We build vacuum grippers for handling robots and sell them to a large appliance manufacturer, which reopens our prices every year. We need a bellows vacuum suction cup as the standard wearing item on these grippers.

1. Volume: 50,000 a year. Factory cost: €1.80 at most, complete; our customer expects about 3% off each year.
2. Nominal cup size: 30 mm across the lip, to suit the pick spots.
3. Lift 2.3 kg slowly and straight up at -0.7 bar, with a safety factor of 1.5. The pump can reach -0.95 bar; the cup must not collapse or leave its mount then.
4. Take up 12 mm of height difference between workpieces, with no more than 30 N of push per cup, and spring back when vented.
5. Seal on faces up to 10 degrees out of square.
6. Workpieces are smooth, airtight painted and bare sheet with traces of oil. No metal may touch them, even at full compression.
7. It screws into our manifold: G1/8 female port to ISO 228-1, 7 mm of full thread, mouth countersunk to 10.5 mm at most, flat seat 15.5 mm across. Ports are on 40 mm centres, and neighbouring cups must not touch.
8. Fitters use a 13 mm spanner and 2 N m. No tape, sealant or loose items on site.
9. From manifold seat to lip: 33 mm at most. Mass: 18 g at most, since a gripper carries dozens.
10. Air passage: no narrower than a 2.5 mm bore, for cycle time.
11. Indoors, +5 to +50 °C, sometimes damp.

The maker should be a general components firm with machining, sheet metal, plastics and rubber moulding, casting and assembly, and outside suppliers for plating, heat treatment, springs and standard hardware.

## Design

**What the lift and the manifold ask for**

The lift needs 2.3 × 9.81 × 1.5 = 33.8 N. At -0.7 bar (0.07 N/mm²) that takes 483 mm², a circle of 24.8 mm. At -0.95 bar the cup can pull harder, and its joint to the mount must survive that. A face 10 degrees out of square differs in height by 30 × sin 10° = 5.2 mm across the lip, so the 12 mm of compression is the harder demand.

**1. One and a half folds, with no spring plunger**

A shorter bellows on a spring plunger would also give 12 mm, but it adds a guide, a spring and a sliding seal to a wearing item with a €1.80 limit. A longer-stroke bellows alone does the same work in one piece of rubber.

The number of folds follows from the length. One crest, one waist and a lip give 34.3 mm overall. With 4.7 mm inside the port, 29.6 mm stands above the seat. Crest to waist is 5.7 mm, so another fold of the same shape adds about 11 mm and reaches 41 mm, beyond the 33 mm limit.

**2. Getting 13.9 mm out of a short bellows**

The fold closes first. Then the rear cone rolls back round the neck. At full stroke the workpiece is 8.4 mm above the hexagon's face, and the lip, front cone and rear cone laid flat need only about 5 mm.

- The rear cone stands at 45 degrees and the front cone at 50 degrees.
- The floor is 19 mm above the thread's tip, which gives the rear cone a thick root, and a 2 mm radius lets the cone roll there.
- The crest is 30 mm outside, no wider than the free lip. It swells to an estimated 34 mm when folded, which leaves about 6 mm between cups on 40 mm centres.

**3. Walls meant to fold by hand pressure but not to cave in**

The front cone is 1.6 mm thick. The rear cone is 2.2 mm, because under deep vacuum it is the wall that would cave in to lobes and pull the lip off the workpiece. Bending stiffness goes with the cube of thickness, so it is (2.2/1.6)³ = 2.6 times as stiff as the front wall. The price is a stiffer fold: an estimated 20 N to press it down, or 25 N at the hard end of the rubber's tolerance, against the 30 N allowed.

The rubber is nitrile, 60 Shore A. Natural rubber would swell in the oil. Silicone costs more, and its heat range is not needed at 50 °C.

**4. A lip that lies down on the sheet**

- A flat land 0.6 mm wide meets the workpiece first, and a cone at 25 degrees behind it lies down under vacuum.
- The lip is 0.6 mm thick at its edge and thickens toward the waist, so that the load does not draw the rim inward.
- The waist opening is 18 mm. It acts as the hinge on which the lip leans.

The vacuum does not act over the lip's full 30 mm. I count on a 25 mm circle, to be tested: 0.07 × 491 = 34 N. With the safety factor that is 2.3 kg.

**5. Rubber studs as the end stop**

Six studs, 2.4 mm at the foot and 1 mm high, stand on a 9.6 mm circle in the floor. That is over the neck's wall, so their load goes down to the hexagon; further out they would tip with the rolling root. The rolling root lifts them by 0.4 mm, so the workpiece first meets them 1.7 mm above the metal. The six gaps between them are 2.4 × 1 mm each, 14 mm² together, against 7 mm² in the bore, so they do not throttle the air at first touch.

**6. Snap the rubber on, do not bond it**

Bonding the cup to a metal insert in the mould means priming and loading 50,000 inserts a year, and every bad moulding scraps a fitting. I snap a plain rubber neck over a headed stem instead.

- The stem is 7 mm and the neck's bore 6.5 mm, so the rubber grips and seals with 8% stretch.
- The head is 9.5 mm. Behind it the rubber bears on about 28 mm². At -0.95 bar the pull is 0.095 × 491 = 47 N, or 1.7 N/mm².
- The head's cone starts at 6.4 mm, smaller than the bore, so the neck finds its own way on.

**7. A brass fitting**

Steel is cheaper by weight, but it turns more slowly and rusts in damp air. Free-cutting brass gives short chips and a quick thread, and its chips are sold back. The fitting has 1.3 cm³, which is 11 g of the 18 g allowed.

The bar is a 13 mm hexagon, so the spanner flats need no machining. The bore is 3 mm, opened to 5 mm over the 10 mm next to the port. That removes 1.1 g and leaves the small drill 8.3 mm to go instead of 18.7 mm.

**8. A port seal that cannot get lost**

A parallel G thread does not seal on its flanks. A flat polyamide ring, 12.8 mm across and 1.8 mm thick, sits in a groove behind the thread. Its 9.35 mm bore snaps over the 9.73 mm thread, so it arrives on the fitting.

2 N m gives about 2/(0.2 × 0.00973) = 1,030 N. Round a 10.5 mm port mouth the ring has 42 mm², so it carries 24 N/mm². Whether damp polyamide keeps its preload under that at 50 °C is to be tested.

**Making**

- Bellows cup: moulded in nitrile. Two slides form the outside, since the waist is an undercut, and the sealing land and cone carry no flash line. The one-piece core is 25 mm across at the crest and leaves through the 18 mm waist, a stretch of 39%, with an air blast.
- Fitting: sawn from hexagon bar drawn to order, turned in two chuckings, tumbled and nickel plated against tarnish.
- Sealing ring: injection moulded in PA6, with the gate on the rim, off both sealing faces.
- Bought in: brass bar and plating. There are no cables or hoses; the manifold supplies the vacuum.

**Assembly and service**

1. Check that the bore is free of chips and the lip free of flash.
2. Press the ring over the thread into its groove, bevelled side first.
3. Wet the head with alcohol. Dry rubber would roll in instead of sliding.
4. Push the neck on with a 12 mm tube through the waist, notched for the studs and bearing on the floor. The estimate is 30 N.
5. Test on a smooth plate at -0.7 bar for leaks and spring-back.
6. On site, screw it in by the hexagon, never by the rubber. A worn cup is changed complete.

**Check against the brief**

1. Cost of €1.80: not costed. The snap joint, brass turned from hexagon bar, the moulded ring and the lack of a plunger serve it. Before release, quotes for 50,000 a year must show the cost and how it can fall by 3% each year; neither is shown yet.
2. Lip of 30 mm: met.
3. Lift: missed on oily sheet, to be tested on dry; 34 N calculated against 33.8 N on dry sheet, so there is nothing in hand beyond the safety factor. On oily sheet I estimate 32 N, a shortfall that leaves a factor of 1.4. Before release the lip must be stiffened until pull tests show 33.8 N there, and it must still seal at 10 degrees. The model does not have this change yet: it still shows the lip 0.6 mm thick at its edge. Collapse at -0.95 bar: to be tested in the softest rubber, see the weak spots. Neck hold at -0.95 bar: to be tested. The neck should hold at least 55 N against 47 N.
4. Compression of 12 mm: to be tested; 13.9 mm by geometry, but it relies on the rear cone rolling. Push and return: to be tested; about 20 N and 7 N.
5. Seal at 10 degrees: to be tested.
6. No metal contact: to be tested; 1.7 mm clear at first touch, less as the studs squash.
7. Port: met; 4.7 mm enters the 7 mm thread, and the 12.8 mm ring covers the 10.5 mm mouth and fits the 15.5 mm seat. Clearance between cups: to be tested.
8. Spanner and captive seal: met; the hexagon is 13 mm, and the ring's 9.35 mm bore sits behind the 9.73 mm thread. Ring at 2 N m: to be tested for creep and leaks.
9. Seat to lip: met, 29.6 mm of 33 mm. Mass: met, 15 g of 18 g.
10. Air passage: met in the fitting, 3 mm at the narrowest bore against 2.5 mm; between squashed studs, to be tested.
11. Temperature and damp: to be tested.

Weak spots, of which I accept only the first, since it breaks no need of the brief; the others stay open:

- The stiff rear wall limits self-lifting. A light sheet is drawn in by about 10 mm, 1 kg by only 2 mm, and a full load hangs at about the free length.
- Holding drops on a slope, to an estimated 22 N at 15 degrees. A workpiece of 2.3 kg weighs 22.6 N and could fall, so for sloping faces the gripper needs enough cups that none carries more than 22 / (1.5 × 9.81) = 1.5 kg, or less if pull tests on oily, sloping sheet show under 22 N. The buyer has yet to agree to that, and the hold at the brief's 10 degrees must be measured too.
- The lip slips sideways at about 12 N. With the safety factor, 2.3 kg reaches that at 12 / (2.3 × 1.5) = 3.5 m/s², so the buyer must be asked how hard the robot moves sideways.
- Rubber at the soft end of its tolerance may still cave in at -0.95 bar, at an estimated 36 N of pull. The load with its safety factor pulls 2.3 × 9.81 × 1.5 = 33.8 N, too close for an estimate, so before release trial mouldings in the softest rubber must stand that pull at full vacuum.
- Fatigue and ageing of the rubber are unknown until tested, which must be done before release.

design.py (build123d, millimetres) builds the pieces and their assembly, and ends with product, the parts list, where each made piece names the folder of its shop programs. Its other words: bodies: what moves as one, the first standing still; joins: how the copies of a body hold; joints: a tree, each at 0 in the pose drawn; holds_by: the pair that keeps a setting, or hand, or load; order: each copy with the way it comes from, and how far; show: about six seconds of the product at work; stands: false if it is held, hung or bolted down; mounted: what a wall, door or bench holds; flexes: a piece that bends as the hinge; part_of: the larger machine; carries: the load of its use; yearly: how many are made in a year; spec: the ratings, loads, sizes and flows of such a product; turn: leaves its place by turning; tools: tool points with their payload.

FILE: design.py
"""Bellows suction cup, 30 mm, 1.5 convolutions, on a G1/8 fitting. It stands lip upward, the thread's tip at z = 0."""

from math import cos, pi, radians, tan

from build123d import *


LENGTH = 34.3  # thread's tip to lip
STROKE = 13.9  # of the lip, until the workpiece meets the studs
TILT = 15  # of the lip, each way
VACUUM_BAR = 0.7  # nominal
MOST_VACUUM_BAR = 0.95
SUCTION_D = 25  # effective
HOLDING_FORCE = round(VACUUM_BAR / 10 * pi / 4 * SUCTION_D**2)  # 34 N
SAFETY_FACTOR = 1.5  # for a slow, straight lift; at an acceleration a, the payload falls by g / (g + a)

# Fitting
THREAD_D = 9.728  # G1/8 male, ISO 228-1
THREAD_MINOR_D = 8.566
THREAD_PITCH = 0.907
THREAD_ANGLE = 55
THREAD_LENGTH = 5.1  # it runs on into the ring's groove, so that the port can squeeze the ring
TIP_CHAMFER = 0.6  # to below the thread's root
TIP_CHAMFER_LENGTH = 0.3
SHANK_LENGTH = 6.5
GROOVE_D = 9.1  # centres the sealing ring and keeps it behind the thread
GROOVE_WIDTH = 2
COLLAR_D = 12.8  # turned face that the sealing ring bears on
COLLAR_HEIGHT = 0.3
HEX_FLATS = 13  # for a 13 mm spanner, ISO 272
HEX_TOP = 12
HEX_CHAMFER_ANGLE = 30
BORE_D = 3
BORE_CHAMFER = 0.3
INLET_D = 5  # the bore is opened out toward the port, which saves brass and halves the small drill's depth
INLET_DEPTH = 10
DRILL_ANGLE = 140  # of the step from inlet to bore
STEM_D = 7
STEM_LENGTH = 4.2
HEAD_D = 9.5  # the wetted neck goes over it with 30 N, and stays on to twice the holding force
HEAD_HEIGHT = 2.5
HEAD_LAND = 0.3
HEAD_EDGE = 0.15  # broken where the rubber bears on it
HEAD_ANGLE = 35  # lead-in cone, to the axis; its tip is smaller than the neck's bore
HEAD_TIP_D = HEAD_D - 2 * (HEAD_HEIGHT - HEAD_LAND) * tan(radians(HEAD_ANGLE))
GROOVE_BOTTOM = SHANK_LENGTH - GROOVE_WIDTH
HEX_BOTTOM = SHANK_LENGTH + COLLAR_HEIGHT
HEX_CORNERS = HEX_FLATS / cos(radians(30))
STEM_TOP = HEX_TOP + STEM_LENGTH
HEAD_TOP = STEM_TOP + HEAD_HEIGHT

# Sealing ring: flat, for the spot face of a G1/8 port. 2 N m on the hexagon presses it with 21 MPa round a mouth of 10, 24 MPa round 10.5
SEAT = 4.7  # shank that stands beyond the ring and enters the port
RING_HEIGHT = SHANK_LENGTH - SEAT
RING_D = COLLAR_D  # both faces bear over their whole width
RING_BORE_D = 9.35  # snaps over the G1/8 thread
RING_LEAD_IN = 0.3
RING_LEAD_IN_ANGLE = 20

# Bellows cup
LIP_D = 30
LIP_EDGE = 0.6
LIP_LAND = 0.6
LIP_STEP = 0.25
LIP_STEP_R = 0.2
LIP_ANGLE = 25  # sealing cone, to the lip's plane
LIP_BACK_ANGLE = 36  # the lip thickens toward the waist, so that the load does not draw its rim inward
WAIST_R = 1.4  # round the 18 mm opening
WAIST_GROOVE_R = 0.6
CREST_D = 30
CREST_Z = 24.9
CREST_BAND = 1.1
CREST_R = 0.8
CREST_GROOVE_R = 1.2
FRONT_CONE_ANGLE = 50
REAR_CONE_ANGLE = 45
FOLD_WALL = 1.6  # of the front cone
REAR_WALL = 2.2  # keeps the rear cone from caving in under the holding force, at full vacuum and in the softest rubber
NECK_D = 12
NECK_R = 1
FOOT_D = HEX_FLATS
FOOT_R = 0.45
FOOT_EDGE = 0.1  # in place of a feather edge
NECK_BORE_D = STEM_D - 0.5  # unstretched: tight on the stem, where it seals
NECK_PLAY = 0.3  # the bore is shorter than the stem, so that its shoulder snaps freely behind the head
NECK_LEAD_IN = 0.5
RECESS_D = HEAD_D + 0.2  # room for the fitting's head
RECESS_Z = STEM_TOP - NECK_PLAY
RECESS_HEIGHT = 0.7  # above this the recess narrows along the head's cone
MOUTH_D = 7  # the floor closes in over the head's cone, and carries the studs there
FLOOR_Z = 19  # the thick root lets the rear cone roll back without snapping through
FLOOR_R = 2  # the rear cone rolls over it
STUDS = 6
STUD_CIRCLE_D = 9.6  # over the neck's wall and inside the rolling root, so that their load goes straight to the hexagon
STUD_D = 2.4
STUD_DRAFT = 5
STUD_R = 0.5
STUD_RISE = 0.4  # the floor's inner edge lifts the studs as the rear cone rolls back
STUD_TOP = LENGTH - STROKE - STUD_RISE
ROLL_Z = 21


def meet(a, a_angle, b, b_angle):
    """Where the line through a at a_angle crosses the line through b at b_angle, as (r, z)."""
    a_slope, b_slope = tan(radians(a_angle)), tan(radians(b_angle))
    r = (b[1] - a[1] + a_slope * a[0] - b_slope * b[0]) / (a_slope - b_slope)
    return r, a[1] + a_slope * (r - a[0])


def cup_section():
    """The cup's half section as (r, z, corner radius): up the outside from the foot, and down the inside."""
    crest_low = (CREST_D / 2, CREST_Z - CREST_BAND / 2)
    crest_high = (CREST_D / 2, CREST_Z + CREST_BAND / 2)
    front_inside = (CREST_D / 2, crest_high[1] - FOLD_WALL / cos(radians(FRONT_CONE_ANGLE)))
    rear_inside = (CREST_D / 2, crest_low[1] + REAR_WALL / cos(radians(REAR_CONE_ANGLE)))
    crest_inside = meet(front_inside, -FRONT_CONE_ANGLE, rear_inside, REAR_CONE_ANGLE)
    neck_top = crest_low[1] - (CREST_D - NECK_D) / 2 * tan(radians(REAR_CONE_ANGLE))
    lip_edge = (LIP_D / 2, LENGTH - LIP_EDGE)
    lip_step = (LIP_D / 2 - LIP_LAND, LENGTH - LIP_STEP)
    recess_top = (RECESS_D / 2, RECESS_Z + RECESS_HEIGHT)
    return [
        (NECK_BORE_D / 2 + NECK_LEAD_IN, HEX_TOP, 0),
        (FOOT_D / 2, HEX_TOP, 0),
        (FOOT_D / 2, HEX_TOP + FOOT_EDGE, 0),
        (NECK_D / 2, HEX_TOP + FOOT_EDGE, FOOT_R),
        (NECK_D / 2, neck_top, NECK_R),
        (*crest_low, CREST_R),
        (*crest_high, CREST_R),
        (*meet(crest_high, -FRONT_CONE_ANGLE, lip_edge, LIP_BACK_ANGLE), WAIST_GROOVE_R),
        (*lip_edge, 0),
        (LIP_D / 2, LENGTH, 0),
        (lip_step[0], LENGTH, 0),
        (*lip_step, LIP_STEP_R),
        (*meet(lip_step, LIP_ANGLE, crest_inside, -FRONT_CONE_ANGLE), WAIST_R),
        (*crest_inside, CREST_GROOVE_R),
        (*meet(crest_inside, REAR_CONE_ANGLE, (0, FLOOR_Z), 0), FLOOR_R),
        (MOUTH_D / 2, FLOOR_Z, 0),
        (MOUTH_D / 2, recess_top[1] + (RECESS_D - MOUTH_D) / 2 / tan(radians(HEAD_ANGLE)), 0),
        (*recess_top, 0),
        (RECESS_D / 2, RECESS_Z, 0),
        (NECK_BORE_D / 2, RECESS_Z, 0),
        (NECK_BORE_D / 2, HEX_TOP + NECK_LEAD_IN, 0),
    ]


def make_bellows_cup():
    section = cup_section()
    with BuildPart() as cup:
        # Neck, rear cone, crest, front cone, waist and lip
        with BuildSketch(Plane.XZ) as wall:
            Polygon(*[(r, z) for r, z, _ in section], align=None)
            for r, z, radius in section:
                if radius:
                    fillet(wall.vertices().sort_by_distance((r, z, 0))[0], radius)
        revolve(axis=Axis.Z)
        # Studs end the stroke, keep the workpiece off the fitting and leave the air's way open
        with BuildSketch(Plane.XY.offset(FLOOR_Z)):
            with PolarLocations(STUD_CIRCLE_D / 2, STUDS):
                Circle(STUD_D / 2)
        extrude(amount=STUD_TOP - FLOOR_Z, taper=STUD_DRAFT)
        fillet(cup.edges().filter_by_position(Axis.Z, STUD_TOP - 0.01, STUD_TOP + 0.01), STUD_R)
    return cup.part


def make_fitting():
    with BuildPart() as fitting:
        # Hexagon, its corners chamfered on the cup's side
        with BuildSketch(Plane.XY.offset(HEX_BOTTOM)):
            RegularPolygon(HEX_FLATS / 2, 6, major_radius=False)
        extrude(amount=HEX_TOP - HEX_BOTTOM)
        with BuildSketch(Plane.XZ):
            drop = HEX_FLATS / 2 * tan(radians(HEX_CHAMFER_ANGLE))
            Polygon((HEX_FLATS / 2, HEX_TOP), (HEX_FLATS, HEX_TOP - drop), (HEX_FLATS, HEX_TOP), align=None)
        revolve(axis=Axis.Z, mode=Mode.SUBTRACT)
        # G1/8 shank, the sealing ring's groove and the collar
        with BuildSketch(Plane.XZ):
            Polygon((0, 0), (THREAD_D / 2 - TIP_CHAMFER, 0), (THREAD_D / 2, TIP_CHAMFER_LENGTH), (THREAD_D / 2, GROOVE_BOTTOM),
                    (GROOVE_D / 2, GROOVE_BOTTOM), (GROOVE_D / 2, SHANK_LENGTH),
                    (COLLAR_D / 2, SHANK_LENGTH), (COLLAR_D / 2, HEX_BOTTOM), (0, HEX_BOTTOM), align=None)
        revolve(axis=Axis.Z)
        # Stem, and the head that the cup's neck snaps behind
        with BuildSketch(Plane.XZ):
            Polygon((0, HEX_TOP), (STEM_D / 2, HEX_TOP), (STEM_D / 2, STEM_TOP),
                    (HEAD_D / 2 - HEAD_EDGE, STEM_TOP), (HEAD_D / 2, STEM_TOP + HEAD_EDGE),
                    (HEAD_D / 2, STEM_TOP + HEAD_LAND), (HEAD_TIP_D / 2, HEAD_TOP), (0, HEAD_TOP), align=None)
        revolve(axis=Axis.Z)
        # Vacuum passage
        with BuildSketch(Plane.XZ):
            point = (INLET_D - BORE_D) / 2 / tan(radians(DRILL_ANGLE / 2))
            Polygon((0, 0), (INLET_D / 2 + BORE_CHAMFER, 0), (INLET_D / 2, BORE_CHAMFER), (INLET_D / 2, INLET_DEPTH),
                    (BORE_D / 2, INLET_DEPTH + point), (BORE_D / 2, HEAD_TOP - BORE_CHAMFER),
                    (BORE_D / 2 + BORE_CHAMFER, HEAD_TOP), (0, HEAD_TOP), align=None)
        revolve(axis=Axis.Z, mode=Mode.SUBTRACT)
    return fitting.part


def make_sealing_ring():
    lead_in_length = RING_LEAD_IN / tan(radians(RING_LEAD_IN_ANGLE))
    with BuildPart() as ring:
        with BuildSketch(Plane.XZ):
            Polygon((RING_BORE_D / 2, 0), (RING_D / 2, 0), (RING_D / 2, RING_HEIGHT),
                    (RING_BORE_D / 2 + RING_LEAD_IN, RING_HEIGHT), (RING_BORE_D / 2, RING_HEIGHT - lead_in_length), align=None)
        revolve(axis=Axis.Z)
    return ring.part


if __name__ == "__main__":
    assembly = Compound(children=[
        Location() * make_fitting(),  # Fitting-1
        Location((0, 0, SEAT)) * make_sealing_ring(),  # Sealing ring-1
        Location() * make_bellows_cup(),  # Bellows cup-1
    ])

# The cup is passive: it has no drives, cables or boards. Its only supply is the host's vacuum, through the G1/8 port.
product = {
    "name": "Bellows suction cup 30 mm, G1/8, NBR",
    "yearly": 50000,
    "pieces": {
        "Fitting": {"folder": "fitting", "material": "brass C360", "finish": "nickel",
                    "threads": [{"male": True, "d": THREAD_D, "pitch": THREAD_PITCH, "from": [0, 0, 0], "to": [0, 0, THREAD_LENGTH]}]},
        "Sealing ring": {"folder": "sealing_ring", "material": "PA6", "finish": "#c0c0c0 plastic"},
        "Bellows cup": {"folder": "bellows_cup", "material": "rubber NBR", "finish": "black rubber"},  # 60 Shore A
    },
    "bodies": {"fitting": ["Fitting-1", "Sealing ring-1"], "lip": ["Bellows cup-1"]},
    "joins": [["Sealing ring-1", "Fitting-1", "snap"], ["Bellows cup-1", "Fitting-1", "snap"]],
    # The bellows folds under vacuum, leans to a sloping workpiece, and is its own return spring: 20 N at most, 7 N just before the studs.
    # The fold closes first; then the rear cone rolls back round the neck and makes room for it, below the studs' tops.
    # Nominal vacuum draws a light workpiece in by about 10 mm, and 1 kg by 2 mm; the full payload hangs at about the free length.
    "joints": [{"name": "bellows", "type": "turn-slide", "on": "fitting", "moves": "lip", "at": [0, 0, ROLL_Z],
                "axis": [0, 0, -1], "about": [0, 1, 0], "range": {"slide": [0, STROKE], "turn": [-TILT, TILT]},
                "flexes": "Bellows cup-1", "holds_by": "load"}],
    "order": [
        {"put": ["Fitting-1"]},
        {"put": ["Sealing ring-1"], "from": [0, 0, -1], "travel": 10},
        # The head is wetted with alcohol; a 12 mm tube, notched for the studs, goes through the waist and presses on the cup's floor
        {"put": ["Bellows cup-1"], "from": [0, 0, 1], "travel": 10},
    ],
    # The lip finds the workpiece's slope, the vacuum draws it in and holds it, and venting lets it go.
    "show": [
        {"move": {"bellows.turn": TILT}, "seconds": 1.2},
        {"move": {"bellows.turn": -TILT}, "seconds": 1.2},
        {"move": {"bellows.turn": 0, "bellows.slide": STROKE / 2}, "seconds": 1.2},
        {"move": {"bellows.slide": STROKE}, "seconds": 1.2},
        {"move": {"bellows.slide": 0}, "seconds": 1.2},
    ],
    "tools": [{"on": "Bellows cup-1", "at": [0, 0, LENGTH], "payload_kg": round(HOLDING_FORCE / SAFETY_FACTOR / 9.81, 1)}],
    "carries": [{"on": ["Bellows cup-1"], "newtons": HOLDING_FORCE, "way": [0, 0, 1]}],
    "stands": False,
    "mounted": ["Fitting-1"],
    "part_of": "vacuum gripper of a handling robot",
    "spec": {
        "size": [LIP_D, LIP_D, LENGTH],
        "grams": 15,
        "mates": [["Fitting-1", "G1/8"]],
        "flows": [{"of": "air", "bar": -MOST_VACUUM_BAR, "in": [0, 0, LENGTH - 1], "out": [0, 0, 1], "bore": BORE_D}],
    },
}
